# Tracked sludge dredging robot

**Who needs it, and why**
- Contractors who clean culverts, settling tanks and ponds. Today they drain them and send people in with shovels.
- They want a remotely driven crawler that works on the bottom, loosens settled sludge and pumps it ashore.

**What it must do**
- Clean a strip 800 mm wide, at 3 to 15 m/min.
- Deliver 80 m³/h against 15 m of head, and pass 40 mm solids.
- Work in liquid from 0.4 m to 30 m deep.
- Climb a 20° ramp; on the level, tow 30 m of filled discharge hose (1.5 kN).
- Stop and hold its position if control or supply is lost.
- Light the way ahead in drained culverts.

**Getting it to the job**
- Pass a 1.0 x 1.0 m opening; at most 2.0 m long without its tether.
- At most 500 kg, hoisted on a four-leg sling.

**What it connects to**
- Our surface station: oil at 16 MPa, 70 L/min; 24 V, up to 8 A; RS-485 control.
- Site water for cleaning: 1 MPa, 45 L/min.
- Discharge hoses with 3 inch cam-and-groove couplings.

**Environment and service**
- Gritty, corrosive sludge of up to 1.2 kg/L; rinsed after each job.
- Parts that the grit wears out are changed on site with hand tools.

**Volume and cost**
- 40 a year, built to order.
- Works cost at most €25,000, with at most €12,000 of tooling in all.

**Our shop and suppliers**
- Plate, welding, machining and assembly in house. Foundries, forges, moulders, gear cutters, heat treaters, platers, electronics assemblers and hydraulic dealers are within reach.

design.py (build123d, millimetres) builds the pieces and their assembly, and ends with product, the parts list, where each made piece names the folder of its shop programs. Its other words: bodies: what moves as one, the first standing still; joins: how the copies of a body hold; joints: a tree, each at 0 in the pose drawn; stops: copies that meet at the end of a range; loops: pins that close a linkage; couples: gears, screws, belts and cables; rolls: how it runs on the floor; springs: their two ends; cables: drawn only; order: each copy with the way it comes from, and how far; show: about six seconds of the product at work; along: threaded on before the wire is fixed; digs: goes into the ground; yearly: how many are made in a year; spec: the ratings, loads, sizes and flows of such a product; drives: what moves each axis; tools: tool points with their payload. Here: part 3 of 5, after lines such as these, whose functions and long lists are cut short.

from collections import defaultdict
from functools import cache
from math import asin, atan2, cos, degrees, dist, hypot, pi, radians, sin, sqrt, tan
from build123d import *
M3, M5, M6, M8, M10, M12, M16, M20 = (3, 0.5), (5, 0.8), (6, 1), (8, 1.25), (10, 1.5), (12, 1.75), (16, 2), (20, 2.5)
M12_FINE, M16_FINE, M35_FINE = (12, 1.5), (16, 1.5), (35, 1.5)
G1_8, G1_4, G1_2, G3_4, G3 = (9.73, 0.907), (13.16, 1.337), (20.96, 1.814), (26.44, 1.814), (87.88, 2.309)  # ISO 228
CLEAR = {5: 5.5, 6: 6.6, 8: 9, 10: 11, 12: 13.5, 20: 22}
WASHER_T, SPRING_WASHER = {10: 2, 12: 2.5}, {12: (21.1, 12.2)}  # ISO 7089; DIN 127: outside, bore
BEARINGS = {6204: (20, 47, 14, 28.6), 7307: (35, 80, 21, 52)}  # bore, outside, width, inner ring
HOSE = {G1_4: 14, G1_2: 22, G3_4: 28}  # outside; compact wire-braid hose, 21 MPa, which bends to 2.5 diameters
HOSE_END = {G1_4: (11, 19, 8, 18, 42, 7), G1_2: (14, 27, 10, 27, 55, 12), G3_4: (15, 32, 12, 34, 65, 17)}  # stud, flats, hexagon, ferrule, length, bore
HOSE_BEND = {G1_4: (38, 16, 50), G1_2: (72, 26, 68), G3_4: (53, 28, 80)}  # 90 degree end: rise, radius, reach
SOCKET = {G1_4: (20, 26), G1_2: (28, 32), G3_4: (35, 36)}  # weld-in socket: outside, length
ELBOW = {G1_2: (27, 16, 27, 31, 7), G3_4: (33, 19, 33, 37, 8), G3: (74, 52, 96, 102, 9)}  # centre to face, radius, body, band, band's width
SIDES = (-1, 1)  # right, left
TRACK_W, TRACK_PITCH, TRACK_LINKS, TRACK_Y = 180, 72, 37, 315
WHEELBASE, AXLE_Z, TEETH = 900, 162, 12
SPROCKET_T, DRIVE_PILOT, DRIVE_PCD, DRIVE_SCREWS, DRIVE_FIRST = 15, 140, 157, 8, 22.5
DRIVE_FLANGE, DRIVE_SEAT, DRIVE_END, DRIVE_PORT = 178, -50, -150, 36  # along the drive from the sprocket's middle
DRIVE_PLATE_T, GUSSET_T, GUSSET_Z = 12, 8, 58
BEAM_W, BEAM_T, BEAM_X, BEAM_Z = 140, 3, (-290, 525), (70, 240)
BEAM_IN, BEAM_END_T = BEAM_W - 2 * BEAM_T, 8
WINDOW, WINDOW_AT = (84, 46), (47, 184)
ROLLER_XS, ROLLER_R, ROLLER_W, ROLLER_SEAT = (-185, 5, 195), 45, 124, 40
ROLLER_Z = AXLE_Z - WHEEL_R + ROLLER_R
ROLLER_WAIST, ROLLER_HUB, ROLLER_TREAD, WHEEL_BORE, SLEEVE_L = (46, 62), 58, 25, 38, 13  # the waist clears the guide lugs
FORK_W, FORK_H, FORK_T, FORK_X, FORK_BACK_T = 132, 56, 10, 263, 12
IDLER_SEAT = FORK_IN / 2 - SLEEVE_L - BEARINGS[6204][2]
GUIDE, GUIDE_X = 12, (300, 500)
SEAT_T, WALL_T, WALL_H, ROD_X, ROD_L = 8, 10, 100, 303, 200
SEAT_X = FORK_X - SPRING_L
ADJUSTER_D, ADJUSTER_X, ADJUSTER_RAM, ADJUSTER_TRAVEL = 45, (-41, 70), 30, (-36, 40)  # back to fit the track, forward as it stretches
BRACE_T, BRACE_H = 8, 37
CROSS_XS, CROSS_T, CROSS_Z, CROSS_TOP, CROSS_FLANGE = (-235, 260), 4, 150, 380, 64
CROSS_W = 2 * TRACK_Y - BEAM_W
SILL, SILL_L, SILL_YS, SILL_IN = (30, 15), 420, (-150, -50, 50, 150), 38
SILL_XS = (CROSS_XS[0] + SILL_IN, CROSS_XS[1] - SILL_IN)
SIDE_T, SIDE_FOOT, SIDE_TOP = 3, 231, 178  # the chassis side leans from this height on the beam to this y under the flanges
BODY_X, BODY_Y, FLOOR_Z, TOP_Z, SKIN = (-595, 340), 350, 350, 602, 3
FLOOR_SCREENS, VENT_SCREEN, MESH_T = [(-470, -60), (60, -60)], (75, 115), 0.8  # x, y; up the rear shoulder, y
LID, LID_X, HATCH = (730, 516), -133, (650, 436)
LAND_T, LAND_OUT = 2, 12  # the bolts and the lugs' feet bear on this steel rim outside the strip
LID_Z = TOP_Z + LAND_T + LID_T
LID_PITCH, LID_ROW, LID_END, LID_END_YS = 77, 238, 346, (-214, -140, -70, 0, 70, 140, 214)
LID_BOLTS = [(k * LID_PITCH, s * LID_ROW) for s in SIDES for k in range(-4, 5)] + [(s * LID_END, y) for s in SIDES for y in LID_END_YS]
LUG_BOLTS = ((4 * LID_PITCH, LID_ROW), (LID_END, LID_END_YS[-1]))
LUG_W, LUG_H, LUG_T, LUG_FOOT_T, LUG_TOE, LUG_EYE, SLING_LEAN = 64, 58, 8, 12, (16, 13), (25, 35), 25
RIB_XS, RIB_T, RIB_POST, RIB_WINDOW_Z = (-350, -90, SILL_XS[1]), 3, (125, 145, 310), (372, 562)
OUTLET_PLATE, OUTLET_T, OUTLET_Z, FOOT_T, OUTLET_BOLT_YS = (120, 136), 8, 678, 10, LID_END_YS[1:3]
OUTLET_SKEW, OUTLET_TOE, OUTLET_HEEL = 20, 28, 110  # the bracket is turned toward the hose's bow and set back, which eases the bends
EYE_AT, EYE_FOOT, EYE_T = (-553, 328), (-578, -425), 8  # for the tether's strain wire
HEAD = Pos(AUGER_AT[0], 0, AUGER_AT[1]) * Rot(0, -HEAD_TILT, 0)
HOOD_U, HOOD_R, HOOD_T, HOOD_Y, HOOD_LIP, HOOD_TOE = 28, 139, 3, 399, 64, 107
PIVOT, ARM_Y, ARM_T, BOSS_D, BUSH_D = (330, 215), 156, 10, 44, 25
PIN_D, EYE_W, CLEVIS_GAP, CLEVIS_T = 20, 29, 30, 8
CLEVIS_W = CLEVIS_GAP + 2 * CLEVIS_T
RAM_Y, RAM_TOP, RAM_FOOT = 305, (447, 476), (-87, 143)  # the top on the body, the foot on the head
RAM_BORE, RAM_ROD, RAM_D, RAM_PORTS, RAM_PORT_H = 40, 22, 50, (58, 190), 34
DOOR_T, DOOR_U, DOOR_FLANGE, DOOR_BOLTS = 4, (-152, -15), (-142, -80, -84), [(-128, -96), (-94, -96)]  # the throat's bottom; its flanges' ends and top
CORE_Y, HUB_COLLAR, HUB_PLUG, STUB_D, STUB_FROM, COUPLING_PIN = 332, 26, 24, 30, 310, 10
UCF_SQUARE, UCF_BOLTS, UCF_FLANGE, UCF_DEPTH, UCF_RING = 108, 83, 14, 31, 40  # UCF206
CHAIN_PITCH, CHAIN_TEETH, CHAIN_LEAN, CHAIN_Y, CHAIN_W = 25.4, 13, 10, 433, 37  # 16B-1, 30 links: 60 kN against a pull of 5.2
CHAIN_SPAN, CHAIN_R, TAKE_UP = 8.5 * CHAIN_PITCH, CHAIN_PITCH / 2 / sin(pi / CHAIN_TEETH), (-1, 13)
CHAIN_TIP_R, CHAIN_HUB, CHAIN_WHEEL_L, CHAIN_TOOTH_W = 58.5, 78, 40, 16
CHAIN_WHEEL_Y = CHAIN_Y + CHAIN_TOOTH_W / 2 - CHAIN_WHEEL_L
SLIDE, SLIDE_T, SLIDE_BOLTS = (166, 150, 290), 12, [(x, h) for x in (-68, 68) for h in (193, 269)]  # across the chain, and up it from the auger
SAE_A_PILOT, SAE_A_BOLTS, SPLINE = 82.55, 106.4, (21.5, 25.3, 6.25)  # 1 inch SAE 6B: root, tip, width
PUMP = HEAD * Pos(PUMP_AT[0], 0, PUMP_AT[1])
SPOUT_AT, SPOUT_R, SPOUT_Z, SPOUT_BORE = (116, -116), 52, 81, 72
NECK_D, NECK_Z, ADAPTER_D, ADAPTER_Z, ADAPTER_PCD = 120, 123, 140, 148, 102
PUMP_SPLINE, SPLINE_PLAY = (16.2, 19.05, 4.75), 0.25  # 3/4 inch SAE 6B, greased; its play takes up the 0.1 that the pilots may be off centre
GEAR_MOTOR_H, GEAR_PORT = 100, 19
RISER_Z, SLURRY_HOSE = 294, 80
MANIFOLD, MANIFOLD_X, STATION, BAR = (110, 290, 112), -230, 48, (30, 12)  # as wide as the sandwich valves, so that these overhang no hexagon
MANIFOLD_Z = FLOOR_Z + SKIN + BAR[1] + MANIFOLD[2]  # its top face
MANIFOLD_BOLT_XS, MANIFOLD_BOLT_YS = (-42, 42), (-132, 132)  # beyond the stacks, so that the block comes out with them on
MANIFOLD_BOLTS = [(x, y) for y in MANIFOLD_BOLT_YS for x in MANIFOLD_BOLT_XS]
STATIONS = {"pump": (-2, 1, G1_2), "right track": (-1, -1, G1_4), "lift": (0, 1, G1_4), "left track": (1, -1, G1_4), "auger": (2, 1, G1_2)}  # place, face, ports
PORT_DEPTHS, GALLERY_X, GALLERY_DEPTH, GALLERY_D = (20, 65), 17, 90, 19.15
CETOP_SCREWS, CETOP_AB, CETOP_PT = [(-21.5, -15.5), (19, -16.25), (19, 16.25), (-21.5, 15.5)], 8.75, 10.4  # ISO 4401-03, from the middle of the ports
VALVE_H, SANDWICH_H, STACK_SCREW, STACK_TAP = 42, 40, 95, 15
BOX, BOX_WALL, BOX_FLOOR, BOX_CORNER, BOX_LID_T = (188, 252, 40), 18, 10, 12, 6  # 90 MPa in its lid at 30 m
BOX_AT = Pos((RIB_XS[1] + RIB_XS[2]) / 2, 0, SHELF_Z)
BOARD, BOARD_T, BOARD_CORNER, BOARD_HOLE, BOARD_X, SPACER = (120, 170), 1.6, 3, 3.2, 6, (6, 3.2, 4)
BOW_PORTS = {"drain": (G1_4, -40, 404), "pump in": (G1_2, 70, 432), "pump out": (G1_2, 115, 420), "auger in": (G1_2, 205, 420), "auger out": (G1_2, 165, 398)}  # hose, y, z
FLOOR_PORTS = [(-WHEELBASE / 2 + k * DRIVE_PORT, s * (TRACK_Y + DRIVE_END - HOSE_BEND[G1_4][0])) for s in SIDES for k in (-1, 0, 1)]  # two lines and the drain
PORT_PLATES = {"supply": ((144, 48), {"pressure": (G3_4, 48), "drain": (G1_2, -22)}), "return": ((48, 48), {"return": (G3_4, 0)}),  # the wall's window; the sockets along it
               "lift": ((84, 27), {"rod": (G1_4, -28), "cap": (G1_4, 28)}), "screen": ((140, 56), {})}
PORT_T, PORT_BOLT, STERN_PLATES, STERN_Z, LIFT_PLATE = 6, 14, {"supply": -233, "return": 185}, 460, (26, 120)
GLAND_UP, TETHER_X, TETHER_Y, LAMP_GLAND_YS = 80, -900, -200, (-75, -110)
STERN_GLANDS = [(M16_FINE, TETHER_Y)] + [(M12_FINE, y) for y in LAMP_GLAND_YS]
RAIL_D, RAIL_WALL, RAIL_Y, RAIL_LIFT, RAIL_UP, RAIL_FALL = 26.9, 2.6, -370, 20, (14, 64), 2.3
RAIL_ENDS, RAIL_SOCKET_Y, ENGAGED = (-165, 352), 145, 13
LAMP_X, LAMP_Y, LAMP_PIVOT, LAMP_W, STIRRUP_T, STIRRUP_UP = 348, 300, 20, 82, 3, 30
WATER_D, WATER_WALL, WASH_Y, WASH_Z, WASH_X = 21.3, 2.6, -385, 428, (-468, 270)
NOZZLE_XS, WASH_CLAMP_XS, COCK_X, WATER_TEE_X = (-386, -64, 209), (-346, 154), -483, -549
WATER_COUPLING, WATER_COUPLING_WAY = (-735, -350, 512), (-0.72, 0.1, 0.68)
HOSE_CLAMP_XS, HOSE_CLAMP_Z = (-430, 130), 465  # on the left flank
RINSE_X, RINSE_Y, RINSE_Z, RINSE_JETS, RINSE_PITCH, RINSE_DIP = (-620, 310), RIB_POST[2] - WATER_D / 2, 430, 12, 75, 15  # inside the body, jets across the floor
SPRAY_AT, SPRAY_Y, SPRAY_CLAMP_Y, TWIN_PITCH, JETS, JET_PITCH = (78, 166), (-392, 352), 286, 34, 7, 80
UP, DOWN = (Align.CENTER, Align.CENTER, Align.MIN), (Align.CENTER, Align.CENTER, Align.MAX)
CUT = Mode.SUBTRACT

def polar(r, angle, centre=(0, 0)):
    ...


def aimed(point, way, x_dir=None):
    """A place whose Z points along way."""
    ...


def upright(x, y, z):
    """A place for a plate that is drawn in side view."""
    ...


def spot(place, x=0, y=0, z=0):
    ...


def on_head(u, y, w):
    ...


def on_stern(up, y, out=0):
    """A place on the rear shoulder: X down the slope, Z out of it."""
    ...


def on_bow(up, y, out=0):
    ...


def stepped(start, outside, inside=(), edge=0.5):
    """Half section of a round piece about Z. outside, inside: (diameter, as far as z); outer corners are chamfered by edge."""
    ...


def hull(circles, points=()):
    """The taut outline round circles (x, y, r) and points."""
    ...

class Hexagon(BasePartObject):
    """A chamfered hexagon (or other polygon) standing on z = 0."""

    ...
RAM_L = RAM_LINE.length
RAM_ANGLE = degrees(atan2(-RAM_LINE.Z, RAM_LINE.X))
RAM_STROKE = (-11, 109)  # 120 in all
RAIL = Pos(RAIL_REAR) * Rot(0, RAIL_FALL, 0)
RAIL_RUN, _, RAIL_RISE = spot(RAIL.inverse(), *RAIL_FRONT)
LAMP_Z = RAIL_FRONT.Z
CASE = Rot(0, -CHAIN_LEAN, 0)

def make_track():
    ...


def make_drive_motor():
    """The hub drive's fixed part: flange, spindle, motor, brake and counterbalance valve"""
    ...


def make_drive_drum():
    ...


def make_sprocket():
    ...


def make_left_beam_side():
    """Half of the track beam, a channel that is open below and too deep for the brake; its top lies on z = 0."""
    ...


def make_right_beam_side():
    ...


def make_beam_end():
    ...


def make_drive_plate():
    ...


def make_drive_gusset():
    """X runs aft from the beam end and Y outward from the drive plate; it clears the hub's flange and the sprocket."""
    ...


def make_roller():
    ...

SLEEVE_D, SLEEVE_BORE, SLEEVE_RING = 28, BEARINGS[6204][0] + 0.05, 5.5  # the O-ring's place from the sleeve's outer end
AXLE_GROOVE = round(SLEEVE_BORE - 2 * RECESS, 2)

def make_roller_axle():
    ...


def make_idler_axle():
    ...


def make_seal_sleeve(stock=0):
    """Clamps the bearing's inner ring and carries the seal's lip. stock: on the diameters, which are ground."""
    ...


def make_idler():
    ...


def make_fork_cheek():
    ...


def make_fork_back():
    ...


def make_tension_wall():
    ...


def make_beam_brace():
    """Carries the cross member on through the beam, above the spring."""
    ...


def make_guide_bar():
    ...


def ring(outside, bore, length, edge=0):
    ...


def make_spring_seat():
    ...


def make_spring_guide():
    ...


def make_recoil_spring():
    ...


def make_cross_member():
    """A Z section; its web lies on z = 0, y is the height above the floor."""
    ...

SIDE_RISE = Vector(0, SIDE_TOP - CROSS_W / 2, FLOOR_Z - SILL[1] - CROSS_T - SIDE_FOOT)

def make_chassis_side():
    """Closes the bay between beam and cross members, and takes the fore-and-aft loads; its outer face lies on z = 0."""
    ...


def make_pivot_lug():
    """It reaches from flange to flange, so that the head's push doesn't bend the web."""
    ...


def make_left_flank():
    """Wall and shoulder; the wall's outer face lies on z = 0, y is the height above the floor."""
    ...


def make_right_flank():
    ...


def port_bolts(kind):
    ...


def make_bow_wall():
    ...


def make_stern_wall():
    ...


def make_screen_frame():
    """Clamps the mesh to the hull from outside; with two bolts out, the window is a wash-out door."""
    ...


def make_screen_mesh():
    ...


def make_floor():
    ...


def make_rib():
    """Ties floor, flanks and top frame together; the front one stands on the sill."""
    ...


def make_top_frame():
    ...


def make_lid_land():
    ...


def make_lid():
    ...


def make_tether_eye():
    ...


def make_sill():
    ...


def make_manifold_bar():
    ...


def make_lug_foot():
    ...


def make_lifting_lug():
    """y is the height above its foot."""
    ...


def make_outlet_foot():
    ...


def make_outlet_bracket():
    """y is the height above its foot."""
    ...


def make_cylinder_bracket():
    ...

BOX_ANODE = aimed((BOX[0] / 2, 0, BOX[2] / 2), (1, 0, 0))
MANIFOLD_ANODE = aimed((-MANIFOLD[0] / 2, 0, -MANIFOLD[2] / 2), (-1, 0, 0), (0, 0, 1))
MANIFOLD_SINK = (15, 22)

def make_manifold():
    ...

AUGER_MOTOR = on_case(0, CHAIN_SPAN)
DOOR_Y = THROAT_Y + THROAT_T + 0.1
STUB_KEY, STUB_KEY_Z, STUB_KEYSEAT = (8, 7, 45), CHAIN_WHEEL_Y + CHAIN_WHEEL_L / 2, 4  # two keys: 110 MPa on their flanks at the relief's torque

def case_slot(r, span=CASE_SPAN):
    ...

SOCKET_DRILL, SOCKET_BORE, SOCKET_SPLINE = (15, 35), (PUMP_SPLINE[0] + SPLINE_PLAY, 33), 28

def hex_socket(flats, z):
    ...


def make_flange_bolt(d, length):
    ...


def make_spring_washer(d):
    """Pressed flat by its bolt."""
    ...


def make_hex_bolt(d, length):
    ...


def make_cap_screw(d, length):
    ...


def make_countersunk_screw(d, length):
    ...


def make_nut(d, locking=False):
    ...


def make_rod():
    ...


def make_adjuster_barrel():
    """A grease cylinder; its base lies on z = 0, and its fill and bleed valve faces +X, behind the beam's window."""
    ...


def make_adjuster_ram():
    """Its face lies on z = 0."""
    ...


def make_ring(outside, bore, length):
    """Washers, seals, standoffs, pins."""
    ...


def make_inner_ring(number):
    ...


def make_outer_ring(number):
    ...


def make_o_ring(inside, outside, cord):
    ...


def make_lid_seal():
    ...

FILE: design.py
RAM_SHUT = RAM_L + RAM_STROKE[0]
PISTON, RAM_NOSE = (46, 30), RAM_SHUT - 26  # the piston's place when shut, and its length


@cache
def make_ram_barrel():
    """Its eye is at the origin, along Y; the barrel runs along Z, the ports face +X."""
    with BuildPart() as barrel:
        revolve(stepped(30, [(RAM_D, RAM_NOSE)], [(0, PISTON[0]), (RAM_BORE, sum(PISTON) + RAM_STROKE[1] - RAM_STROKE[0]), (RAM_ROD + 0.1, RAM_NOSE)], edge=1.5))
        with BuildSketch(Plane.XZ):
            Circle(21)
            Rectangle(34, 31, align=(Align.CENTER, Align.MIN))
            Circle(PIN_D / 2 + 0.03, mode=CUT)
        extrude(amount=EYE_W / 2, both=True)
        for z in RAM_PORTS:
            with Locations(aimed((RAM_PORT_H, 0, z), (1, 0, 0))):
                Cylinder(11, 13, align=DOWN)
                with Locations((0, 0, -7)):
                    Cone(15, 11.2, 7, align=DOWN)  # the boss's weld
                Cylinder(G1_4[0] / 2, 12, align=DOWN, mode=CUT)
    return barrel.part


@cache
def make_ram_rod():
    """Its eye is at the origin."""
    piston = PISTON[0] - RAM_SHUT
    with BuildPart() as rod:
        revolve(stepped(piston, [(RAM_BORE - 0.1, piston + PISTON[1]), (RAM_ROD, -15)]))
        Cylinder(21, EYE_W, rotation=(90, 0, 0))
        Cylinder(PIN_D / 2 + 0.03, EYE_W, rotation=(90, 0, 0), mode=CUT)
    return rod.part


@cache
def make_bearing_flange():
    """UCF206; its foot lies on z = 0."""
    with BuildPart() as housing:
        with BuildSketch():
            RectangleRounded(UCF_SQUARE, UCF_SQUARE, 12)
            with GridLocations(UCF_BOLTS, UCF_BOLTS, 2, 2):
                Circle(6, mode=CUT)
        extrude(amount=UCF_FLANGE)
        Cone(44, 39, UCF_DEPTH, align=UP)
        revolve(stepped(0, [(76, 4), (62, 8), (54, 10), (44.1, UCF_DEPTH)], edge=0), mode=CUT)
    return housing.part


@cache
def make_bearing_insert():
    with BuildPart() as insert:
        revolve(stepped(2, [(44, UCF_RING)], [(STUB_D, UCF_RING)]))
        with Locations(aimed((0, 0, UCF_RING - 4.5), (1, 0, 0))):
            Cylinder(M6[0] / 2, 30, align=UP, mode=CUT)
    return insert.part


def sae_flange(t, hole):
    with BuildPart() as flange:
        with BuildSketch():
            add(hull([(0, 0, 48)] + [(s * SAE_A_BOLTS / 2, 0, 14) for s in SIDES]))
            with GridLocations(SAE_A_BOLTS, 0, 2, 1):
                Circle(hole / 2, mode=CUT)
        extrude(amount=t)
        Cylinder(SAE_A_PILOT / 2, 6, align=DOWN)
    return flange.part


def motor_shaft(d, start, play=0):
    """With the collar that holds it in the motor."""
    return stepped(start, [(d - 0.02 + 2 * play, 10 - play), (d + 8 + 2 * play, 40 + play)], edge=0)


ORBIT_FLANGE, ORBIT_L, ORBIT_SHAFT, ORBIT_PORTS = 16, 152, 55, [(-18, 50, 68), (18, 50, 68)]


@cache
def make_auger_motor():
    """Its flange lies on z = 0, the body above it."""
    with BuildPart() as motor:
        add(sae_flange(ORBIT_FLANGE, CLEAR[12]))
        revolve(stepped(ORBIT_FLANGE, [(72, 50), (88, 92), (94, 130), (90, ORBIT_L - 8)], edge=1.5))
        with Locations((0, 25, 68)):
            Box(66, 50, 32)
        with Locations((0, 0, ORBIT_L - 8)), PolarLocations(34, 7):
            Hexagon(13, 8)
        with Locations(*[aimed(p, (0, 1, 0)) for p in ORBIT_PORTS]):
            Cylinder(G1_2[0] / 2, 16, align=DOWN, mode=CUT)
        revolve(motor_shaft(SPLINE[1], -6, 0.05), mode=CUT)
    return motor.part


def splines(size, play=0):
    root, tip, width = (value + play for value in size)
    with BuildSketch() as section:
        with PolarLocations(0, 3):
            Rectangle(2 * tip, width)
        Circle(tip / 2, mode=Mode.INTERSECT)
        Circle(root / 2)
    return section.sketch


@cache
def make_auger_motor_shaft():
    with BuildPart() as shaft:
        revolve(motor_shaft(SPLINE[1], -12))
        with BuildSketch(Plane.XY.offset(-12)):
            add(splines(SPLINE, -0.04))
        extrude(amount=12 - ORBIT_SHAFT)
    return shaft.part


GEAR_FLANGE, GEAR_DRAIN = 12, (-56, 0, 44)


@cache
def make_pump_motor():
    with BuildPart() as motor:
        add(sae_flange(GEAR_FLANGE, CLEAR[10]), rotation=(0, 0, 90))
        with BuildSketch(Plane.XY.offset(GEAR_FLANGE)):
            RectangleRounded(108, 80, 30)
        extrude(amount=GEAR_MOTOR_H - GEAR_FLANGE)
        with BuildSketch(Plane.XY.offset(GEAR_FLANGE + 16)):
            RectangleRounded(112, 84, 32)
        extrude(amount=GEAR_MOTOR_H - GEAR_FLANGE - 40)
        with BuildSketch(Plane.XY.offset(GEAR_FLANGE)), GridLocations(52, 78, 2, 2):
            Circle(6)  # the tie bolts' ribs
        extrude(amount=GEAR_MOTOR_H - GEAR_FLANGE)
        with Locations((0, 0, GEAR_MOTOR_H)), GridLocations(2 * GEAR_PORT, 0, 2, 1):
            Cylinder(G1_2[0] / 2, 16, align=DOWN, mode=CUT)
        with Locations(aimed(GEAR_DRAIN, (-1, 0, 0))):
            Cylinder(G1_4[0] / 2, 13, align=DOWN, mode=CUT)
        revolve(motor_shaft(PUMP_SPLINE[1], -6, 0.05), mode=CUT)
    return motor.part


@cache
def make_pump_motor_shaft():
    with BuildPart() as shaft:
        revolve(motor_shaft(PUMP_SPLINE[1], -6))
        with BuildSketch(Plane.XY.offset(-6)):
            add(splines(PUMP_SPLINE))
        extrude(amount=-SOCKET_SPLINE)
    return shaft.part


SET_SCREW_Z = 17


def chain_wheel(bore, screw_way):
    """From the hub's end."""
    with BuildPart() as wheel:
        with BuildSketch(Plane.XY.offset(CHAIN_WHEEL_L)):
            Circle(CHAIN_TIP_R)
            with PolarLocations(CHAIN_R + 1, CHAIN_TEETH):
                Circle(9, mode=CUT)
        extrude(amount=-CHAIN_TOOTH_W)
        Cylinder(CHAIN_HUB / 2, CHAIN_WHEEL_L, align=UP)
        extrude(bore, CHAIN_WHEEL_L, mode=CUT)
        with Locations(aimed((0, 0, SET_SCREW_Z), screw_way)):
            Cylinder(M8[0] / 2, CHAIN_HUB, align=UP, mode=CUT)
    return wheel.part


@cache
def make_chain_wheel():
    with BuildSketch() as bore:
        Circle(STUB_D / 2)
        Rectangle(STUB_D + 6.6, STUB_KEY[0])
    return chain_wheel(bore.sketch, (0, 1, 0))


@cache
def make_motor_wheel():
    return chain_wheel(splines(SPLINE), (1, 0, 0))


@cache
def make_chain():
    with BuildPart() as chain:  # as wide as its pins: side plates and a band for the rollers
        extrude(case_slot(CHAIN_R + 10.5, CHAIN_SPAN), CHAIN_W / 2, both=True)
        extrude(case_slot(CHAIN_R - 10.5, CHAIN_SPAN), CHAIN_W / 2, both=True, mode=CUT)
        extrude(case_slot(CHAIN_TIP_R, CHAIN_SPAN), CHAIN_TOOTH_W / 2 + 0.5, both=True, mode=CUT)
    return chain.part


VALVE_LEAD = (45, 0, VALVE_H + 18)


def cetop_block(length, height):
    with BuildPart() as block:
        Box(length, STATION - 2, height, align=UP)
        with Locations(*CETOP_SCREWS):
            Hole(CLEAR[5] / 2)
    return block.part


@cache
def make_valve(coils):
    with BuildPart() as valve:
        add(cetop_block(68, VALVE_H))
        for side in SIDES[-coils:]:
            with Locations(aimed((side * 34, 0, 24), (side, 0, 0))):
                Cylinder(22, 54, align=UP)
                Cylinder(14, 68, align=UP)
        with Locations((0, 0, VALVE_H)):
            Box(2 * VALVE_LEAD[0], 20, 28, align=UP)  # the coils' potted lead
    return valve.part


@cache
def make_sandwich():
    return cetop_block(110, SANDWICH_H)


def stud(thread):
    length, flats, hexagon = HOSE_END[thread][:3]
    with BuildPart() as end:
        Cylinder(thread[0] / 2, length, align=DOWN)
        Hexagon(flats, hexagon)
    return end.part


@cache
def make_hose_end(thread):
    """A swivel stud with its crimped ferrule; it seats on z = 0."""
    _, _, hexagon, ferrule, length, bore = HOSE_END[thread]
    with BuildPart() as end:
        add(stud(thread))
        revolve(stepped(hexagon - 1, [(bore + 5, hexagon + 4), (ferrule, length)], edge=1))
        Hole(bore / 2)
    return end.part


def bent_tube(d, rise, r, reach, start=0):
    """Up Z, then round to +X."""
    with BuildPart() as tube:
        with BuildLine(Plane.XZ):
            FilletPolyline((0, start), (0, rise), (reach, rise), radius=r)
        with BuildSketch(Plane.XY.offset(start)):
            Circle(d / 2)
        sweep()
    return tube.part


@cache
def make_hose_bend(thread, rise):
    (length, _, _, ferrule, _, bore), (_, r, reach) = HOSE_END[thread], HOSE_BEND[thread]
    with BuildPart() as end:
        add(stud(thread))
        add(bent_tube(bore + 5, rise, r, reach))
        with Locations(aimed((reach, 0, rise), (1, 0, 0))):
            Cylinder(ferrule / 2, reach - r - 4, align=DOWN)
        add(bent_tube(bore, rise, r, reach, -length), mode=CUT)
    return end.part


@cache
def make_gallery_plug():
    with BuildPart() as plug:
        revolve(stepped(-HOSE_END[G1_2][0], [(G1_2[0], 0), (26, 4)]))
        extrude(hex_socket(10, 4), -7.5, mode=CUT)
    return plug.part


BANJO_H, BANJO_L = 10, 58


@cache
def make_banjo():
    length, flats, hexagon, ferrule, _, bore = HOSE_END[G1_4]
    with BuildPart() as banjo:
        revolve(stepped(-length, [(G1_4[0], 0), (21, 2 * BANJO_H)], edge=1.5))
        with Locations((0, 0, 2 * BANJO_H)):
            Hexagon(flats, hexagon)
        with Locations(aimed((BANJO_L, 0, BANJO_H), (1, 0, 0))):
            Cylinder(5.5, BANJO_L, align=DOWN)
            Cylinder(ferrule / 2, 34, align=DOWN)
            Cylinder(bore / 2, BANJO_L, align=DOWN, mode=CUT)
        with Locations((0, 0, BANJO_H + 4)):
            Cylinder(bore / 2 + 0.5, 40, align=DOWN, mode=CUT)
    return banjo.part


@cache
def make_socket(thread):
    outside, length = SOCKET[thread]
    with BuildPart() as socket:
        revolve(stepped(-length / 2, [(outside, length / 2)], [(thread[0], length / 2)]))
    return socket.part


DRAIN_BLOCK, DRAIN_PORTS = (84, 26, 26), (-28, 0, 28)
DRAIN_FACE = HOSE_END[G1_2][2] + DRAIN_BLOCK[2]


@cache
def make_drain_block():
    with BuildPart() as block:
        add(stud(G1_2))
        with Locations((0, 0, DRAIN_FACE)):
            Box(*DRAIN_BLOCK, align=DOWN)
            with Locations(*[(x, 0) for x in DRAIN_PORTS]):
                Cylinder(G1_4[0] / 2, 16, align=DOWN, mode=CUT)
        with Locations((0, 0, DRAIN_FACE - 17)):
            Cylinder(5, DRAIN_BLOCK[0] - 14, rotation=(0, 90, 0), mode=CUT)
            Cylinder(6, DRAIN_FACE, align=DOWN, mode=CUT)
    return block.part


TEE = {G1_4: (21, 20), G1_2: (28, 27), G3_4: (33, 33)}  # centre to face, body


@cache
def make_tee(thread, male=False):
    """Its run lies along Z, its branch along +X; with male, the run's lower end is a stud."""
    face, body = TEE[thread]
    with BuildPart() as tee:
        Cylinder(body / 2, 2 * face)
        with Locations(aimed((0, 0, 0), (1, 0, 0))):
            Cylinder(body / 2 - 0.5, face, align=UP)
        with Locations(*[aimed(Vector(way) * face, way) for way in ((0, 0, 1), (0, 0, -1), (1, 0, 0))]):
            Cylinder(body / 2 + 2, 8, align=DOWN)
        if male:
            with Locations((0, 0, -face)):
                Cylinder(thread[0] / 2, HOSE_END[thread][0], align=DOWN)
            Hole(HOSE_END[thread][5] / 2)
        with Locations((0, 0, face)):
            Cylinder(thread[0] / 2, face + (8 if male else face), align=DOWN, mode=CUT)
        with Locations(aimed((0, 0, 0), (1, 0, 0))):
            Cylinder(thread[0] / 2 - 1, face, align=UP, mode=CUT)
        with Locations(aimed((face, 0, 0), (1, 0, 0))):
            Cylinder(thread[0] / 2, min(15, face - 7), align=DOWN, mode=CUT)
    return tee.part


@cache
def make_elbow(thread):
    """Its legs point to -Z and +X from the corner."""
    face, r, body, band, width = ELBOW[thread]
    with BuildPart() as elbow:
        add(bent_tube(body, 0, r, face, -face))
        with Locations(aimed((0, 0, -face), (0, 0, -1)), aimed((face, 0, 0), (1, 0, 0))):
            Cylinder(band / 2, width, align=DOWN)
        if thread == G3:
            add(Pos(-body / 2 + 0.5, 0, body / 2 - 0.5) * bent_tube(3, 0, r + body / 2 - 0.5, face + body / 2 - 2, 2 - face - body / 2))  # the casting's seam
        add(bent_tube(thread[0], 0, r, face, -face), mode=CUT)
    return elbow.part


@cache
def make_coupling(thread, length):
    """A banded socket."""
    _, _, body, band, width = ELBOW[thread]
    with BuildPart() as socket:
        revolve(stepped(0, [(band + 2 * (thread == G3), width), (body + 3 * (thread == G3), length - width), (band + 2 * (thread == G3), length)], [(thread[0], length)], edge=1))
    return socket.part


@cache
def make_nipple(thread, length, wall):
    return ring(thread[0], round(thread[0] - 2 * wall), length)


UNION_NUT, UNION_L, UNION_IN = 30, 74, 20


@cache
def make_union():
    """The braided hose's end: swivel nut and welded ferrule."""
    with BuildPart() as union:
        Hexagon(97, UNION_NUT, 8)
        revolve(stepped(UNION_NUT - 1, [(85, UNION_NUT + 12), (83, UNION_NUT + 16), (86, UNION_L)], edge=1))
        revolve(stepped(0, [(G3[0], UNION_IN), (68, UNION_L)], edge=0), mode=CUT)
    return union.part


LOCK_NUT, CAM_THREAD, CAM_BODY, CAM_L = 14, 42, (16, 86), 182


@cache
def make_cam_adapter():
    """Cam and groove, type F, 3 inch; its shoulder lies on z = 0."""
    with BuildPart() as adapter:
        revolve(stepped(-CAM_THREAD, [(G3[0], 0), (106, 12), (91.5, 42), (84, 54), (91.5, 64)], [(72, 64)], edge=1))
    return adapter.part


@cache
def make_cam_coupler():
    """Type C, with its hose tail, two cam arms and their rings."""
    with BuildPart() as coupler:
        revolve(stepped(CAM_BODY[0], [(108, CAM_BODY[0] + 10), (102, CAM_BODY[1] - 10), (90, CAM_BODY[1] + 6), (76, 124), (80, 132), (76, 168), (80, 176), (74, CAM_L)], [(91.7, 64), (66, CAM_L)], edge=1.5))
        with BuildPart() as arm:
            with BuildSketch(Plane.XZ):
                add(hull([(58, 46, 11), (58, 70, 5)]))
                add(hull([(59, 70, 4), (54, 128, 4)]))
            extrude(amount=6, both=True)
            with BuildSketch(Plane.XZ.offset(7)):
                add(hull([(58, 46, 10)], [(49, 30), (49, 72)]))
            mirror(extrude(amount=7), Plane.XZ)
            with Locations((57, 0, 46)):
                Cylinder(3, 28, rotation=(90, 0, 0))
            with Locations((56, 0, 142)):
                Torus(15, 1.6, rotation=(0, 90, 0))
        mirror(arm.part, Plane.YZ)
        with Locations((0, 0, CAM_BODY[0])):
            Cylinder(91.7 / 2, 64 - CAM_BODY[0], align=UP, mode=CUT)
    return coupler.part


@cache
def make_lock_nut():
    with BuildPart() as nut:
        Hexagon(102, LOCK_NUT, 8)
        Hole(G3[0] / 2)
    return nut.part


QUICK_L = 96


@cache
def make_quick_coupling(thread):
    length, flats, hexagon, ferrule, _, bore = HOSE_END[thread]
    with BuildPart() as coupling:
        add(stud(thread))
        revolve(stepped(hexagon - 1, [(ferrule - 4, 30), (ferrule + 10, 40), (ferrule + 7, 58), (ferrule + 10, 68), (ferrule - 3, QUICK_L - 14)], edge=1))
        with Locations((0, 0, QUICK_L - 15)):
            Hexagon(flats, 15)
        Hole(bore / 2)
        with Locations((0, 0, QUICK_L)):
            Cylinder(thread[0] / 2, length + 1, align=DOWN, mode=CUT)
    return coupling.part


WATER_TAIL, WATER_COUPLING_L, SHORT_RISE = 42, 150, 37
WHIP_AT = Vector(WATER_TEE_X - HOSE_BEND[G1_2][2], WASH_Y, WASH_Z + TEE[G1_2][0] + SHORT_RISE)


@cache
def make_water_tail():
    """The short hose's ferrule and its brass nut."""
    with BuildPart() as tail:
        revolve(stepped(0, [(HOSE_END[G1_2][3], WATER_TAIL - 14), (20, WATER_TAIL)], edge=1))
        with Locations((0, 0, WATER_TAIL - 12)):
            Hexagon(HOSE_END[G1_2][1], 12)
        Hole(HOSE_END[G1_2][5] / 2)
    return tail.part


@cache
def make_water_whip():
    """The short hose from the inlet's ferrule, which lies at the origin, to the coupling's."""
    with BuildPart() as whip:
        with BuildLine():
            Spline((0, 0, 0), Vector(WATER_COUPLING) - WHIP_AT, tangents=((-1, 0, 0), WATER_COUPLING_WAY))
        with BuildSketch(Plane.YZ):
            Circle(HOSE[G1_2] / 2)
            Circle(HOSE_END[G1_2][5] / 2, mode=CUT)
        sweep()
    return whip.part


@cache
def make_water_coupling():
    with BuildPart() as coupling:
        revolve(stepped(WATER_TAIL, [(24, 62), (36, 72), (33, 78), (38, 84), (35, 92), (38, 98), (24, 118), (HOSE_END[G1_2][3], WATER_COUPLING_L)], edge=1))
        with Locations((0, 0, 52), (0, 0, 102)):
            Hexagon(HOSE_END[G1_2][1], 10)
        Hole(HOSE_END[G1_2][5] / 2)
    return coupling.part


GLAND = {M12_FINE: (15, 22, 6), M16_FINE: (20, 26, 10)}  # flats, height, cable


@cache
def make_gland(thread):
    flats, height, cable = GLAND[thread]
    with BuildPart() as gland:
        revolve(stepped(-8, [(thread[0], 0), (flats - 2, height)], edge=1))
        Hexagon(flats, 4)
        with Locations((0, 0, 8)):
            Hexagon(flats, height - 12)
        Hole(cable / 2)
    return gland.part


@cache
def make_gland_nut(thread):
    with BuildPart() as nut:
        Hexagon(GLAND[thread][0], 3.5)
        Hole(thread[0] / 2)
    return nut.part


CONNECTOR = (22, 70)  # how far socket and plug stand out


@cache
def make_tether_socket():
    with BuildPart() as socket:
        revolve(stepped(-12, [(M16_FINE[0], 0), (20, CONNECTOR[0])], edge=1))
        Hexagon(22, 8)
    return socket.part


@cache
def make_tether_plug():
    with BuildPart() as plug:
        revolve(stepped(10, [(26, 40), (19, 56), (14, CONNECTOR[1])], [(20, CONNECTOR[0]), (0, CONNECTOR[1])], edge=1))
    return plug.part


@cache
def make_rail_insert(bore):
    """A plug, or with a bore a cable bush, that is pushed into the rail's end"""
    with BuildPart() as insert:
        revolve(stepped(-10, [(RAIL_D - 2 * RAIL_WALL + 0.3, 0), (RAIL_D, 2)], [(bore, 2)]))
    return insert.part


LAMP_L, LAMP_GLASS, LAMP_GLAND = 58, 82, 13


@cache
def make_lamp():
    with BuildPart() as lamp:
        revolve(stepped(0, [(66, 28), (80, 46), (88, LAMP_L - 8), (120, LAMP_L)], [(0, LAMP_L - 8), (LAMP_GLASS, LAMP_L)], edge=2))
        revolve(stepped(LAMP_L - 4.5, [(124, LAMP_L - 3.5)], [(118, LAMP_L - 3.5)], edge=0), mode=CUT)  # the bezel's seam
        with Locations((0, 0, -LAMP_GLAND)):
            Hexagon(14, LAMP_GLAND + 1)
        with Locations((0, 0, LAMP_L - 4)), PolarLocations(52, 6, 30):
            Cylinder(3.5, 14)  # the bezel's screws
        with Locations((0, 0, LAMP_PIVOT)):
            Cylinder(7.5, LAMP_W, rotation=(0, 90, 0))
        with Locations(*[aimed((s * LAMP_W / 2, 0, LAMP_PIVOT), (s, 0, 0)) for s in SIDES]):
            Cylinder(M6[0] / 2, 12, align=DOWN, mode=CUT)
    return lamp.part


@cache
def make_lamp_glass():
    with BuildPart() as glass:
        Cylinder(LAMP_GLASS / 2, 6, align=UP)
    return glass.part


PROBE_H = 8


@cache
def make_leak_probe():
    with BuildPart() as probe:
        with BuildSketch():
            RectangleRounded(28, 14, 3)
        extrude(amount=PROBE_H)
    return probe.part


COCK_L = 54


@cache
def make_cock():
    """A ball valve: female toward +Z, a stud toward -Z, the stem on +X."""
    half = COCK_L / 2
    with BuildPart() as cock:
        revolve(stepped(-half - 25, [(G1_2[0], -half - 11), (24, -half + 10), (32, half - 16), (24, half - 4)], edge=1))
        with BuildSketch(Plane.XY.offset(-half - 11), Plane.XY.offset(half - 13)):
            RegularPolygon(13, 6, major_radius=False, rotation=30)
        extrude(amount=13)
        with BuildSketch(Plane.YZ.offset(10)):
            RectangleRounded(12, 14, 4)
        extrude(amount=12)
        revolve(stepped(-half - 25, [(15, half - 14), (G1_2[0], half)], edge=0), mode=CUT)
    return cock.part


@cache
def make_cock_lever():
    with BuildPart() as lever:
        with BuildSketch():
            add(hull([(0, 0, 8), (64, 0, 7)]))
        extrude(amount=4)
        Hexagon(10, 9)
    return lever.part


@cache
def make_nozzle():
    with BuildPart() as nozzle:
        revolve(stepped(-7, [(G1_8[0], 0), (10, 18)], [(5, 14), (2, 18)]))
        Hexagon(13, 7)
        Cylinder(2.5, 7, align=UP, mode=CUT)
    return nozzle.part


CLAMP_W, CLAMP_CAP = 30, 19
WALL_CLAMP = (50, -WASH_Y - BODY_Y, (0,), (-16.5, 16.5), M6)
CLAMPS = {"single": (*WALL_CLAMP, WATER_D, 0.4), "hose": (*WALL_CLAMP, HOSE[G1_2], 0),  # DIN 3015: length, base, pipes, bolts, thread, bore, half the gap
          "twin": (70, SPRAY_AT[1] - HOOD_R, (-TWIN_PITCH / 2, TWIN_PITCH / 2), (0,), M8, WATER_D, 0.4)}


@cache
def make_clamp(kind, cap):
    """One half of a block clamp; the pipes lie along Y at z = 0."""
    length, base, pipes, bolts, thread, bore, gap = CLAMPS[kind]
    with BuildPart() as half:
        with BuildSketch(Plane.XY.offset(gap if cap else -base)):
            RectangleRounded(length, CLAMP_W, 4)
            with Locations(*[(x, 0) for x in bolts]):
                Circle((CLEAR[thread[0]] if cap else thread[0]) / 2, mode=CUT)
        extrude(amount=(CLAMP_CAP if cap else base) - gap)
        with Locations(*[(x, 0) for x in pipes]):
            Cylinder(bore / 2, CLAMP_W, rotation=(90, 0, 0), mode=CUT)
            if kind == "twin":
                with GridLocations(0, CLAMP_W / 5, 1, 4):
                    Cylinder(bore / 2 + 1, 3, rotation=(90, 0, 0), mode=CUT)  # the bores are ribbed
        if cap:
            with BuildSketch(Plane.XY.offset(CLAMP_CAP - 3)):
                RectangleRounded(length + 2, CLAMP_W + 2, 5)
                RectangleRounded(length - 1.6, CLAMP_W - 1.6, 3.2, mode=CUT)
            extrude(amount=-0.8, mode=CUT)  # the cover plate's seam
    return half.part


HANDSET_SEAM, HANDSET_DECK, STICKS = 48, 100, (-56, 0, 56)


def handset_shell(*rows):
    with BuildPart() as shell:
        for z, length, width in rows:
            with BuildSketch(Plane.XY.offset(z)):
                RectangleRounded(length, width, 18)
        loft(ruled=True)
    return shell.part


@cache
def make_handset_base():
    return handset_shell((0, 206, 108), (12, 222, 120), (HANDSET_SEAM, 230, 126))


@cache
def make_handset_case():
    with BuildPart() as case:
        add(handset_shell((HANDSET_SEAM, 242, 134), (HANDSET_DECK - 18, 240, 132), (HANDSET_DECK, 216, 116)))
        with Locations(aimed((0, -62, HANDSET_DECK - 9), (0, -9, 4))), GridLocations(17, 0, 6, 1):
            Cylinder(4, 3, mode=CUT)  # indicator windows
        with Locations((0, -66, HANDSET_SEAM)), GridLocations(150, 0, 2, 1):
            Box(4, 6, HANDSET_DECK - HANDSET_SEAM - 20, align=UP)  # ribs
    return case.part


@cache
def make_handset_display():
    with BuildPart() as display:
        with BuildSketch(Plane.XZ.offset(-56)), Locations((0, HANDSET_DECK + 21)):
            Rectangle(140, 25, align=(Align.CENTER, Align.MIN))
        extrude(amount=5)
    return display.part


@cache
def make_handset_guard():
    with BuildPart() as guard:
        with BuildSketch(Plane.XZ.offset(-58)):  # the bow over the display
            with Locations((0, HANDSET_DECK)):
                Trapezoid(200, 62, 80, align=(Align.CENTER, Align.MIN))
                Trapezoid(150, 46, 85, align=(Align.CENTER, Align.MIN), mode=CUT)
        extrude(amount=18)
        with BuildSketch(Plane.XZ.offset(58)):  # front cheek
            Polygon((60, HANDSET_DECK), (106, HANDSET_DECK), (108, HANDSET_DECK + 34), (76, HANDSET_DECK + 36), align=None)
        extrude(amount=-20)
        with BuildSketch(Plane.XY.offset(HANDSET_DECK + 20)):  # side handle
            Polygon((92, -54), (128, -40), (128, 40), (88, 56), (88, 42), (116, 30), (116, -30), (92, -40), align=None)
        extrude(amount=18)
        with Locations((117, -44, HANDSET_DECK + 14)):
            Torus(14, 1.5, rotation=(90, 0, 0))  # ring for the strap
        mirror(about=Plane.YZ)
        with Locations(*[(0, 46, HANDSET_DECK + z) for z in (5, 12, 19)]):
            Box(160, 6, 3)  # bars under the display
    return guard.part


@cache
def make_handset_bumper():
    with BuildPart() as bumper:
        with BuildSketch():
            Polygon((0, -40), (16, -32), (16, 32), (0, 40), align=None)
        extrude(amount=13, both=True)
        fillet(bumper.edges().group_by(Axis.X)[-1].filter_by(Axis.Y), 5)
    return bumper.part


@cache
def make_handset_stick():
    with BuildPart() as stick:
        revolve(stepped(0, [(30, 7), (20, 10), (27, 16), (17, 19), (23, 25), (12, 32)], edge=1.5))
        with Locations((0, 0, 31)):
            Box(19, 12, 22, align=UP)
    return stick.part


@cache
def make_handset_button(d, height):
    with BuildPart() as button:
        revolve(stepped(0, [(d * 0.7, height / 2), (d, height)], edge=1))
    return button.part


@cache
def make_handset_strap():
    with BuildPart() as strap:
        with BuildSketch():
            with BuildLine():
                ThreePointArc((-128, -30), (-200, 10), (-236, 74))
                ThreePointArc((-236, 74), (-214, 96), (-190, 78))
                ThreePointArc((-190, 78), (-164, 48), (-128, 36))
            trace(line_width=8)
        extrude(amount=34)
    return strap.part


# ================================================================ where things stand
X, Y, Z = Vector(1, 0, 0), Vector(0, 1, 0), Vector(0, 0, 1)
U, W = on_head(1, 0, 0) - on_head(0, 0, 0), on_head(0, 0, 1) - on_head(0, 0, 0)
REAR, FRONT = -WHEELBASE / 2, WHEELBASE / 2


def across(x, y, z, way):
    return aimed((x, y, z), Y * way)


def outward(x, side, out, z=AXLE_Z):
    """On a track unit, out mm outside its middle, looking outward."""
    return across(x, side * (TRACK_Y + out), z, side)


def z_way(place):
    return Plane(place).z_dir


def rise(place, z):
    return place * Pos(0, 0, z)


def flipped(place):
    return place * Rot(180, 0, 0)


WHEELS = [(x, s, ROLLER_Z, ROLLER_SEAT) for s in SIDES for x in ROLLER_XS] + [(FRONT, s, AXLE_Z, IDLER_SEAT) for s in SIDES]
WHEEL_ENDS = [across(x, s * TRACK_Y + e * seat, z, e) for x, s, z, seat in WHEELS for e in SIDES]
ROLLER_BOLTS = [across(x, s * TRACK_Y + e * BEAM_W / 2, ROLLER_Z, e) for s in SIDES for x in ROLLER_XS for e in SIDES]
DRIVE_RING = [Pos(polar(DRIVE_PCD / 2, DRIVE_FIRST + k * 360 / DRIVE_SCREWS)) for k in range(DRIVE_SCREWS)]
ADJUSTERS = [aimed((ADJUSTER_X[0], s * TRACK_Y, AXLE_Z), X, (0, s * BEAM_W / 2, WINDOW_AT[1] - AXLE_Z)) for s in SIDES]
LUG_YS = [s * ARM_Y + e * (CLEVIS_GAP + CLEVIS_T) / 2 for s in SIDES for e in SIDES]
BRACKET_YS = [s * RAM_Y + e * (CLEVIS_GAP + CLEVIS_T) / 2 for s in SIDES for e in SIDES]
PIVOT_BOLTS = [across(PIVOT[0], s * (ARM_Y - CLEVIS_W / 2), PIVOT[1], -s) for s in SIDES] + [across(RAM_TOP[0], s * (RAM_Y + CLEVIS_W / 2), RAM_TOP[1], s) for s in SIDES]
CLEVIS_PINS = [HEAD * across(RAM_FOOT[0], s * (RAM_Y + CLEVIS_W / 2), RAM_FOOT[1], s) for s in SIDES]
RAMS = [Pos(RAM_TOP[0], s * RAM_Y, RAM_TOP[1]) * Rot(0, 90 + RAM_ANGLE, 0) * Rot(0, 0, 180) for s in SIDES]
BANJOS = [ram * aimed((RAM_PORT_H, 0, z), X, -Z) * Rot(0, 0, s * swing) for s, ram in zip(SIDES, RAMS) for z, swing in zip(RAM_PORTS, (30, 12))]
UCF = [HEAD * across(0, s * HOOD_Y, 0, -s) for s in SIDES]
DOOR_BOLT_PLACES = [HEAD * across(u, s * (DOOR_Y + DOOR_T), w, s) for s in SIDES for u, w in DOOR_BOLTS]
MOTOR_SLIDE = HEAD * CASE * upright(0, HOOD_Y, 0)
ORBIT = MOTOR_SLIDE * Pos(0, CHAIN_SPAN, SLIDE_T)
CHAIN_WHEELS = [HEAD * across(u, CHAIN_WHEEL_Y, w, 1) for u, w in ((0, 0), AUGER_MOTOR)]
GEAR_MOTOR, SPOUT = rise(PUMP, ADAPTER_Z), PUMP * Pos(SPOUT_AT)
SLURRY_BEND = rise(SPOUT, RISER_Z) * Rot(0, 0, 180)
SLURRY_NIPPLES, SLURRY_IN, SLURRY_SOCKET = (115, 100), 24, 70  # a short nipple leaves more of the hose free to flex
OUTLET_FOOT = Pos(LID_X - LID_END, sum(OUTLET_BOLT_YS) / 2, LID_Z) * Rot(0, 0, 90 - OUTLET_SKEW)
OUTLET = OUTLET_FOOT * upright(0, OUTLET_HEEL, OUTLET_Z - LID_Z)
UNIONS = [SLURRY_BEND * aimed((ELBOW[G3][0] - SLURRY_IN + SLURRY_NIPPLES[1] - UNION_IN, 0, 0), X), rise(OUTLET, CAM_THREAD - UNION_IN)]
CAM = flipped(OUTLET) * Rot(0, 0, -30)
LAMPS = [aimed((LAMP_X, s * LAMP_Y, LAMP_Z), X) for s in SIDES]
VALVES = {name: Pos(MANIFOLD_X, place * STATION, MANIFOLD_Z + SANDWICH_H) for name, (place, _, _) in STATIONS.items()}
BOARD_AT = BOX_AT * Pos(BOARD_X, 0, BOX_FLOOR + SPACER[2])
LUG_CORNERS = [(fore, s) for fore in SIDES for s in SIDES]

GLANDS = [on_stern(GLAND_UP, y) for _, y in STERN_GLANDS]
SPRAY = HEAD * Pos(SPRAY_AT[0], 0, SPRAY_AT[1])
SPRAY_ELBOW = SPRAY * aimed((0, SPRAY_Y[1] + ELBOW[G1_2][0] - ENGAGED, 0), Y, Z)
SPRAY_CLAMPS = [SPRAY * Pos(-TWIN_PITCH / 2, s * SPRAY_CLAMP_Y) for s in SIDES]
WASH_CLAMPS = [aimed((x, WASH_Y, WASH_Z), -Y, Z) for x in WASH_CLAMP_XS]
HOSE_CLAMPS = [aimed((x, -WASH_Y, HOSE_CLAMP_Z), Y, Z) for x in HOSE_CLAMP_XS]
WASH_BOSSES = [aimed((x, WASH_Y, WASH_Z - WATER_D / 2), -Z) for x in NOZZLE_XS]
WATER_TEE, COCK = aimed((WATER_TEE_X, WASH_Y, WASH_Z), X, Z), aimed((COCK_X, WASH_Y, WASH_Z), X, -Y)
LEVER = COCK * aimed((22, 0, 0), X, -Y)
WATER_FEED = aimed(WATER_COUPLING, WATER_COUPLING_WAY, Vector(WATER_COUPLING_WAY).cross(Z))
RINSE = aimed((RINSE_X[0], RINSE_Y, RINSE_Z), X, -Y) * Rot(0, 0, RINSE_DIP)
SCREENS = [*[aimed((x, y, FLOOR_Z), -Z) for x, y in FLOOR_SCREENS], on_stern(*VENT_SCREEN) * Rot(0, 0, 90)]
SCREEN_BOLTS = [at * Pos(bolt) for at in SCREENS for bolt in port_bolts("screen")]
ANODES = [Pos(MANIFOLD_X, 0, MANIFOLD_Z) * MANIFOLD_ANODE, BOX_AT * BOX_ANODE]
RAIL_TOP = RAIL * Pos(RAIL_RUN, -RAIL_Y, RAIL_RISE)


def on_wall(foot, head, fore):
    """A wall of the throat: Y runs up it and Z away from the stream. The back one stands on its dry edge."""
    up = (head - foot).normalized()
    start = foot + up * (fore < 0) * HOOD_T * abs(up.X / up.Y)
    return HEAD * aimed((start.X, 0, start.Y), (fore * up.Y, 0, -fore * up.X), Y * fore)


def lug_place(fore, side):
    a, b = (Vector(fore * x, side * y) for x, y in LUG_BOLTS)
    along = (b - a).normalized() * fore * side
    return aimed((a + b) / 2 + Vector(LID_X, 0, LID_Z), Z, along * fore)


def under_bracket(x, y):
    return (abs(x), abs(y)) in LUG_BOLTS or x == -LID_END and y in OUTLET_BOLT_YS


# The port plates and their sockets (Z points out of the body), the grommets and the hose ends: name -> (kind or thread, place)
PLATES = {**{kind: (kind, aimed((BODY_X[0], y, STERN_Z), -X)) for kind, y in STERN_PLATES.items()},
          **{name: ("lift", on_bow(LIFT_PLATE[0], s * LIFT_PLATE[1]) * Rot(0, 0, -90 * s)) for s, name in zip(SIDES, ("right", "left"))}}
PLATE_BOLTS = [at * Pos(bolt) for kind, at in PLATES.values() for bolt in port_bolts(kind)]
SOCKETS = {f"{name} {port}": (t, at * Pos(x, 0, PORT_T + 4 - SOCKET[t][1] / 2)) for name, (kind, at) in PLATES.items() for port, (t, x) in PORT_PLATES[kind][1].items()}
OUTER = {n: (t, rise(p, SOCKET[t][1] / 2)) for n, (t, p) in SOCKETS.items()}
INNER = {n: (t, rise(flipped(p), SOCKET[t][1] / 2)) for n, (t, p) in SOCKETS.items()}
STERN, DRAIN = ["supply pressure", "return return", "supply drain"], INNER["supply drain"][1]
GROMMETS = {**{n: (t, aimed((BODY_X[1], y, z), X)) for n, (t, y, z) in BOW_PORTS.items()}, **{f"drive {k}": (G1_4, aimed((x, y, FLOOR_Z), -Z)) for k, (x, y) in enumerate(FLOOR_PORTS)}}
VALVE_PORTS = {f"valve {n} {k}": (t, aimed((MANIFOLD_X + face * MANIFOLD[0] / 2, place * STATION, MANIFOLD_Z - depth), X * face, -Y)) for n, (place, face, t) in STATIONS.items() for k, depth in enumerate(PORT_DEPTHS)}
LIFT_TEES = {n: rise(VALVE_PORTS[f"valve lift {k}"][1], TEE[G1_4][0]) for k, n in enumerate(("cap", "rod"))}
ENDS = {**{n: end for n, end in VALVE_PORTS.items() if "lift" not in n},
        **{f"valve left {n}": (G1_4, rise(p, TEE[G1_4][0])) for n, p in LIFT_TEES.items()},
        **{f"out {n}": (OUTER[n][0], rise(OUTER[n][1], QUICK_L)) for n in STERN},
        **{f"in {n}": end for n, end in INNER.items() if n != "supply drain"},
        **{f"in supply drain {k}": (G1_4, DRAIN * Pos(x, 0, DRAIN_FACE)) for k, x in enumerate(DRAIN_PORTS)},
        "spray": (G1_2, SPRAY_ELBOW * aimed((ELBOW[G1_2][0], 0, 0), X)), "water": (G1_2, rise(flipped(WATER_TEE), TEE[G1_2][0]))}
BENDS = {**{f"drive {k}": (G1_4, aimed((x, y / abs(y) * (TRACK_Y + DRIVE_END), AXLE_Z), Y * -y, Z)) for k, (x, y) in enumerate(FLOOR_PORTS)},
         **{f"out {n}": (t, aimed(spot(p), z_way(p), Plane(on_bow(0, 0)).x_dir)) for n, (t, p) in OUTER.items() if n not in STERN},
         **{f"valve right {n}": (G1_4, p * aimed((TEE[G1_4][0], 0, 0), X, Z)) for n, p in LIFT_TEES.items()},
         "motor drain": (G1_4, GEAR_MOTOR * aimed(GEAR_DRAIN, -X, -Y)),
         **{f"pump motor {k}": (G1_2, GEAR_MOTOR * aimed((s * GEAR_PORT, 0, GEAR_MOTOR_H), Z, Y)) for k, s in enumerate(SIDES)},
         **{f"valve {n}": (G3_4, aimed((MANIFOLD_X + s * GALLERY_X, s * MANIFOLD[1] / 2, MANIFOLD_Z - GALLERY_DEPTH), Y * s, -X)) for s, n in zip(SIDES, ("pressure", "return"))}}
SHORT_BENDS = {f"auger motor {k}": (G1_2, ORBIT * aimed(p, Y, -X) * Rot(0, 0, 55)) for k, p in enumerate(ORBIT_PORTS)}
WATER_INLET = aimed((WATER_TEE_X, WASH_Y, WASH_Z + TEE[G1_2][0]), Z, -X)


def sized(fittings, thread):
    return [place for t, place in fittings.values() if t == thread]


if __name__ == "__main__":
    assembly = Compound(children=[
        # chassis
        *[aimed((x, 0, 0), X * -s, Y * -s) * make_cross_member() for s, x in zip(SIDES, CROSS_XS)],  # Cross member
        *[aimed((sum(CROSS_XS) / 2, s * CROSS_W / 2, SIDE_FOOT), (0, s * SIDE_RISE.Z, -SIDE_RISE.Y), X * -s) * make_chassis_side() for s in SIDES],  # Chassis side
        *[Pos(0, s * TRACK_Y, BEAM_Z[1]) * make_right_beam_side() for s in SIDES],  # Right beam side
        *[Pos(0, s * TRACK_Y, BEAM_Z[1]) * make_left_beam_side() for s in SIDES],  # Left beam side
        *[aimed((BEAM_X[0] - BEAM_END_T, s * TRACK_Y, sum(BEAM_Z) / 2), X) * make_beam_end() for s in SIDES],  # Beam end
        *[outward(REAR, s, DRIVE_SEAT - DRIVE_PLATE_T) * make_drive_plate() for s in SIDES],  # Drive plate
        *[aimed((BEAM_X[0] - BEAM_END_T, s * (TRACK_Y + DRIVE_SEAT), AXLE_Z + h * GUSSET_Z), Z * -s, -X) * make_drive_gusset() for s in SIDES for h in SIDES],  # Drive gusset
        *[aimed((x - (e * CROSS_T + BRACE_T) / 2, s * TRACK_Y, BEAM_Z[1] - BEAM_T - BRACE_H / 2), X) * make_beam_brace() for s in SIDES for e, x in zip(SIDES, CROSS_XS)],  # Beam brace
        *[aimed((ADJUSTER_X[0] - WALL_T, s * TRACK_Y, BEAM_Z[1] - BEAM_T - WALL_H / 2), X) * make_tension_wall() for s in SIDES],  # Tension wall
        *[Pos(sum(GUIDE_X) / 2, s * TRACK_Y + e * (BEAM_IN - GUIDE) / 2, AXLE_Z + h * (FORK_H + GUIDE + 1) / 2) * make_guide_bar() for s in SIDES for e in SIDES for h in SIDES],  # Guide bar
        *[upright(PIVOT[0], y, PIVOT[1]) * make_pivot_lug() for y in LUG_YS],  # Pivot lug
        # running gear
        *[Pos(0, s * TRACK_Y, AXLE_Z) * make_track() for s in SIDES],  # Track
        *[outward(REAR, s, 0) * make_drive_motor() for s in SIDES],  # Hub motor
        *[outward(REAR, s, 0) * make_drive_drum() for s in SIDES],  # Hub drum
        *[upright(REAR, s * TRACK_Y, AXLE_Z) * make_sprocket() for s in SIDES],  # Sprocket
        *[outward(REAR, s, SPROCKET_T / 2) * at * make_cap_screw(10, 30) for s in SIDES for at in DRIVE_RING],  # Sprocket screw
        *[flipped(outward(REAR, s, DRIVE_SEAT - DRIVE_PLATE_T)) * at * make_cap_screw(10, 25) for s in SIDES for at in DRIVE_RING],  # Hub screw
        *[outward(x, s, 0, ROLLER_Z) * make_roller() for s in SIDES for x in ROLLER_XS],  # Roller
        *[outward(x, s, 0, ROLLER_Z) * make_roller_axle() for s in SIDES for x in ROLLER_XS],  # Roller axle
        *[at * make_ring(24, 13, WASHER_T[12]) for at in ROLLER_BOLTS],  # Roller washer
        *[rise(at, WASHER_T[12]) * make_spring_washer(12) for at in ROLLER_BOLTS],  # Roller spring washer
        *[rise(at, 2 * WASHER_T[12]) * make_hex_bolt(12, 30) for at in ROLLER_BOLTS],  # Roller bolt
        *[outward(FRONT, s, 0) * make_idler() for s in SIDES],  # Idler
        *[outward(FRONT, s, 0) * make_idler_axle() for s in SIDES],  # Idler axle
        *[across(FRONT, s * TRACK_Y + e * FORK_W / 2, AXLE_Z, e) * make_fork_cheek() for s in SIDES for e in SIDES],  # Fork cheek
        *[across(FRONT, s * TRACK_Y + e * FORK_W / 2, AXLE_Z, e) * make_countersunk_screw(10, 30) for s in SIDES for e in SIDES],  # Idler screw
        *[aimed((FORK_X, s * TRACK_Y, AXLE_Z), X) * make_fork_back() for s in SIDES],  # Fork back
        *[end * make_inner_ring(6204) for end in WHEEL_ENDS],  # Wheel bearing inner
        *[end * make_outer_ring(6204) for end in WHEEL_ENDS],  # Wheel bearing outer
        *[rise(end, BEARINGS[6204][2]) * make_seal_sleeve() for end in WHEEL_ENDS],  # Seal sleeve
        *[rise(end, BEARINGS[6204][2] + SLEEVE_L - SLEEVE_RING) * make_o_ring(AXLE_GROOVE, SLEEVE_BORE, 2) for end in WHEEL_ENDS],  # Axle ring
        *[rise(end, BEARINGS[6204][2] + 0.5) * make_ring(47, 28, 7) for end in WHEEL_ENDS],  # Wheel seal
        *[aimed((ROD_X, s * TRACK_Y, AXLE_Z), X) * make_rod() for s in SIDES],  # Tension rod
        *[at * make_adjuster_barrel() for at in ADJUSTERS],  # Adjuster barrel
        *[aimed((SEAT_X - SEAT_T, s * TRACK_Y, AXLE_Z), X) * make_adjuster_ram() for s in SIDES],  # Adjuster ram
        *[aimed((ADJUSTER_X[0] - WALL_T, s * TRACK_Y, AXLE_Z), -X) * make_nut(20) for s in SIDES],  # Tension nut
        *[aimed((FORK_X + FORK_BACK_T, s * TRACK_Y, AXLE_Z), X) * make_nut(20, True) for s in SIDES],  # Spring nut
        *[aimed((SEAT_X - SEAT_T, s * TRACK_Y, AXLE_Z), X) * make_spring_seat() for s in SIDES],  # Spring seat
        *[aimed((SEAT_X, s * TRACK_Y, AXLE_Z), X) * make_spring_guide() for s in SIDES],  # Spring guide
        *[aimed((SEAT_X, s * TRACK_Y, AXLE_Z), X) * make_recoil_spring() for s in SIDES],  # Recoil spring
        # body
        Pos(0, 0, FLOOR_Z) * make_floor(),  # Floor-1
        *[aimed((x, 0, FLOOR_Z - SILL[1]), Z, Y) * make_sill() for x in SILL_XS],  # Sill
        *[aimed((x, y, FLOOR_Z - SILL[1] - CROSS_T), -Z) * make_flange_bolt(10, 16) for x in SILL_XS for y in SILL_YS],  # Body bolt
        aimed((0, -BODY_Y, 0), Y, -X) * make_right_flank(),  # Right flank-1
        upright(0, BODY_Y, 0) * make_left_flank(),  # Left flank-1
        aimed((BODY_X[1], 0, 0), -X, -Y) * make_bow_wall(),  # Bow wall-1
        aimed((BODY_X[0], 0, 0), X) * make_stern_wall(),  # Stern wall-1
        *[aimed((x, 0, 0), X) * make_rib() for x in RIB_XS],  # Rib
        upright(EYE_AT[0], 0, EYE_AT[1]) * make_tether_eye(),  # Tether eye-1
        Pos(LID_X, 0, TOP_Z) * make_top_frame(),  # Top frame-1
        Pos(LID_X, 0, TOP_Z) * make_lid_land(),  # Lid land-1
        Pos(LID_X, 0, TOP_Z) * make_lid_seal(),  # Lid seal-1
        Pos(LID_X, 0, TOP_Z + LAND_T) * make_lid(),  # Lid-1
        *[Pos(LID_X + x, y, LID_Z) * make_flange_bolt(8, 16) for x, y in LID_BOLTS if not under_bracket(x, y)],  # Lid bolt
        *[Pos(LID_X + x, y, LID_Z + (LUG_FOOT_T if (abs(x), abs(y)) in LUG_BOLTS else FOOT_T)) * make_flange_bolt(8, 30) for x, y in LID_BOLTS if under_bracket(x, y)],  # Lug bolt
        *[lug_place(*corner) * make_lug_foot() for corner in LUG_CORNERS],  # Lug foot
        *[lug_place(*corner) * upright(0, LUG_TOE[1] + LUG_T, LUG_FOOT_T) * make_lifting_lug() for corner in LUG_CORNERS],  # Lifting lug
        OUTLET_FOOT * make_outlet_foot(),  # Outlet foot-1
        OUTLET_FOOT * upright(0, OUTLET_HEEL, FOOT_T) * make_outlet_bracket(),  # Outlet bracket-1
        *[upright(RAM_TOP[0], y, RAM_TOP[1]) * make_cylinder_bracket() for y in BRACKET_YS],  # Cylinder bracket
        *[at * make_screen_mesh() for at in SCREENS],  # Screen mesh
        *[rise(at, MESH_T) * make_screen_frame() for at in SCREENS],  # Screen frame
        *[rise(at, MESH_T + PORT_T) * make_flange_bolt(8, 20) for at in SCREEN_BOLTS],  # Screen bolt
        # valves and electrics
        *[Pos(MANIFOLD_X, y, FLOOR_Z + SKIN) * make_manifold_bar() for y in MANIFOLD_BOLT_YS],  # Manifold bar
        Pos(MANIFOLD_X, 0, MANIFOLD_Z) * make_manifold(),  # Manifold-1
        *[Pos(MANIFOLD_X + x, y, MANIFOLD_Z - MANIFOLD_SINK[1]) * make_cap_screw(8, 100) for x, y in MANIFOLD_BOLTS],  # Manifold screw
        *[across(MANIFOLD_X + s * GALLERY_X, -s * MANIFOLD[1] / 2, MANIFOLD_Z - GALLERY_DEPTH, -s) * make_gallery_plug() for s in SIDES],  # Gallery plug
        *[VALVES[n] * make_valve(2) for n in ("right track", "left track")],  # Travel valve
        VALVES["lift"] * make_valve(2),  # Lift valve-1
